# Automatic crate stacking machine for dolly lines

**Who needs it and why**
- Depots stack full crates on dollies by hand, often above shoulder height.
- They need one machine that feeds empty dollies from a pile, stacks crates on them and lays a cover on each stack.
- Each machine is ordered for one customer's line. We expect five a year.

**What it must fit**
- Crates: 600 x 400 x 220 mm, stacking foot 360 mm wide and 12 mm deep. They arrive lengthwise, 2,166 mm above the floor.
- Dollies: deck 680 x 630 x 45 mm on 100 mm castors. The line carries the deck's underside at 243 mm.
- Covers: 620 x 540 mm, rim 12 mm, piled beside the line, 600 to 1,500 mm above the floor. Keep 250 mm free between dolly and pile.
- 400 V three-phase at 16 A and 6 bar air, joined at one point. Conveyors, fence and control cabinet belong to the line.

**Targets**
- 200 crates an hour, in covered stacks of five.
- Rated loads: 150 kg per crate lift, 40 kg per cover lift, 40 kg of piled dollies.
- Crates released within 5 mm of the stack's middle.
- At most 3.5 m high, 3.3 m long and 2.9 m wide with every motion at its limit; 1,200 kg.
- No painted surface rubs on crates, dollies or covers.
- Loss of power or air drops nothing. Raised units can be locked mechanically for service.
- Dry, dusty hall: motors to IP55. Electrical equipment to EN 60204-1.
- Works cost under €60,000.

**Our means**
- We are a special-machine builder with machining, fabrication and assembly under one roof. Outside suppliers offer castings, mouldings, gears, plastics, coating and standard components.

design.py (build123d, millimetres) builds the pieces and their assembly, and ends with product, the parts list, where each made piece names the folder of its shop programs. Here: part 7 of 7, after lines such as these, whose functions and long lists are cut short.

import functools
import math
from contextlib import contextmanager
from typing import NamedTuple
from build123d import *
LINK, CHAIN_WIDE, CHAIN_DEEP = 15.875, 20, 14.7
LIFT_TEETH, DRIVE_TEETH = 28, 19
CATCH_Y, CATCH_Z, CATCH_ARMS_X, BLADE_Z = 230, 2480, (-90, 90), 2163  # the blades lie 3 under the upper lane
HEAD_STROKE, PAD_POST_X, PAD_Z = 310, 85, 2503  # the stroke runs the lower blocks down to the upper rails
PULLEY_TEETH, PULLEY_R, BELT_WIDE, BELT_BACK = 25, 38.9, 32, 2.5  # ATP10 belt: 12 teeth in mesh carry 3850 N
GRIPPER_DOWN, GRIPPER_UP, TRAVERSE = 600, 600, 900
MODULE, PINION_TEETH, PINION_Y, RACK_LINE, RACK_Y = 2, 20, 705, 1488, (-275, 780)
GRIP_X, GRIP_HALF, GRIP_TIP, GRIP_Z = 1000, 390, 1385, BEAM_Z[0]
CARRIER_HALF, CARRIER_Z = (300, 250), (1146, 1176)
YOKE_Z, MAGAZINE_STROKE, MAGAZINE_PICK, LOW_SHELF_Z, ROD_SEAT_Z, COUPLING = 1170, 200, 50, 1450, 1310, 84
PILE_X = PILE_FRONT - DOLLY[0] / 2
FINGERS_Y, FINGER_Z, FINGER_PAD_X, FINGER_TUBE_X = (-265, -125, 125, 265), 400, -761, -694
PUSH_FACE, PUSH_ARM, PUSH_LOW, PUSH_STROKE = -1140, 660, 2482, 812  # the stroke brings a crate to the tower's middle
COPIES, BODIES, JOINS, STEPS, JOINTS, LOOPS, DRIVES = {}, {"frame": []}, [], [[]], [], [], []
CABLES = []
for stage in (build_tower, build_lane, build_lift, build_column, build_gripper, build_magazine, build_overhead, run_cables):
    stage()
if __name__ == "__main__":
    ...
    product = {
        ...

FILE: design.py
        "couples": [
            {"follows": "lift shaft", "drive": "stack lift", "between": ["Lift sprocket-1", "Chain seat-1"], "belt": "Lift chain-1", "ratio": 360 / (LINK * LIFT_TEETH)},
            {"follows": "lift motor", "drive": "lift shaft", "between": ["Drive sprocket-1", "Lift sprocket-3"], "belt": "Drive chain-1"},
            {"follows": "far idler", "drive": "lift shaft", "between": ["Idler sprocket-1", "Lift sprocket-1"], "belt": "Lift chain-1"},
            {"follows": "near idler", "drive": "lift shaft", "between": ["Idler sprocket-2", "Lift sprocket-2"], "belt": "Lift chain-2"},
            {"follows": "belt pulley", "drive": "gripper lift", "between": ["Belt pulley-1", "Belt clamp-1"], "belt": "Belt-1", "ratio": -360 / (10 * PULLEY_TEETH)},
            {"follows": "return pulley", "drive": "belt pulley", "between": ["Return pulley-1", "Belt pulley-1"], "belt": "Belt-1"},
            {"follows": "pinion", "drive": "traverse", "between": ["Pinion-1", "Rack-1"], "ratio": 360 / (math.pi * MODULE * PINION_TEETH)},
        ],
        "drives": DRIVES,
        "stands": False,
        "mounted": [f"{name}-{k + 1}" for name in ("Square foot plate", "Foot plate") for k in range(len(COPIES[name]))],  # each by two M12 floor anchors
        "carries": [{"on": ["Catch blade-1", "Catch blade-2"], "newtons": 1470}, {"on": [f"Jaw pad-{k}" for k in range(1, 5)], "newtons": 390}],
        "tools": [{"on": "Carrier frame-1", "at": [GRIP_X, 0, CARRIER_Z[0]], "payload_kg": 40}, {"on": "Cheek-1", "at": [0, 0, BLADE_Z], "payload_kg": 150},
                  {"on": "Lower yoke-1", "at": [PILE_X, 0, FINGER_Z + 22], "payload_kg": 40}],
        # The control cabinet, with its fuses, inverters and stop circuit, stands apart; all cables end at the base connector.
        # Supply rails: 400 V 3~ 10 A to three inverters; 24 V DC 5 A for brakes; 24 V DC 4 A for valves and sensors; air, filtered and set to 6 bar by the line's service unit.
        # Stop: the buttons and door switches of the line's fence, and the six final limit switches, take the inverters' safe-torque-off inputs and the 24 V off all three brakes and off that unit's dump valve;
        # the check restrictors then hold jaws, catches, hangers, fingers, head and magazine where they are. The motors' absolute encoders give the positions.
        # Lift motor, 3.5 A (7 A peak), and its brake: 2.2 kW inverter with brake output; 7 x 1.5 mm2 and an encoder cable, up the duct and the far front post.
        # Column motor, 2.6 A (5 A peak), and its brake: 1.5 kW inverter with brake output; 7 x 1.5 mm2 and an encoder cable, up the duct.
        # Traverse motor, 1.1 A (2.5 A peak), and its brake: 0.55 kW inverter with brake output; 7 x 1 mm2 and an encoder cable, through the column's energy chain.
        # Valve terminal, 22 coils of 1 W: PLC outputs; trunk from the lower post box; air along the far base rail.
        # Gripper valve, distance sensor, and the reed switches of jaws and side bars: PLC outputs and inputs; beam box; trunk and air through the column's and the beam's energy chains.
        # Six final limit switches: stop circuit, far centring reed switches: PLC inputs. Each by its own lead to the connector.
        # Near centring and centre stop reed switches: PLC inputs; lower post box.
        # Infeed, reed switches of gate, pusher, magazine lift, hangers and fingers: PLC inputs; high magazine box.
        # Earth: 10 mm2 from the connector to a bonding screw on each of tower, column and magazine; each motor has its own core.
        # Handshake with the dolly conveyor: low magazine box; three leads from the lower post box.
        "cables": CABLES,
        "order": STEPS[0],
        "show": [
            {"move": {"gate": 8, "pawl": 50, "traverse": TRAVERSE, "front jaw": 35, "rear jaw": 35, "magazine lift": MAGAZINE_STROKE, "near front centring": -80}, "seconds": 1.0},
            {"move": {"gate": 0, "pawl": 0, "gripper lift": -450, "far hanger": 12, "near hanger": 12, "fingers": 27}, "seconds": 0.6},
            {"move": {"pusher": PUSH_STROKE, "front jaw": 0, "rear jaw": 0, "far side bar": 30, "near side bar": 30, "magazine lift": MAGAZINE_PICK}, "seconds": 0.9},
            {"move": {"pusher": 0, "gripper lift": 300, "far hanger": 0, "near hanger": 0, "fingers": 0}, "seconds": 0.7},
            {"move": {"hold-down": 114, "gripper lift": 450}, "seconds": 0.3},
            {"move": {"hold-down": HEAD_STROKE, "stack lift": 114 - HEAD_STROKE, "gripper lift": 550}, "seconds": 0.5},
            {"move": {"hold-down": 0, "gate": 8, "stack lift": -1641, "traverse": 0, "magazine lift": 0, "far front centring": 76, "near front centring": -4, "far rear centring": 76, "near rear centring": 76}, "seconds": 1.3},
            {"move": {"far catch": 14, "near catch": 14, "front jaw": 35, "rear jaw": 35, "far side bar": 0, "near side bar": 0}, "seconds": 0.4},
            {"move": {"stack lift": 0, "centre stop": -40, "far front centring": 0, "near front centring": -80, "far rear centring": 0, "near rear centring": 0}, "seconds": 1.2},
            {"move": {"far catch": 0, "near catch": 0, "front jaw": 0, "rear jaw": 0, "gripper lift": 0, "gate": 0, "centre stop": 0, "near front centring": 0}, "seconds": 0.7},
        ],
        "spec": {"grams": 950000, "volts": 400, "ip": 55},
    }
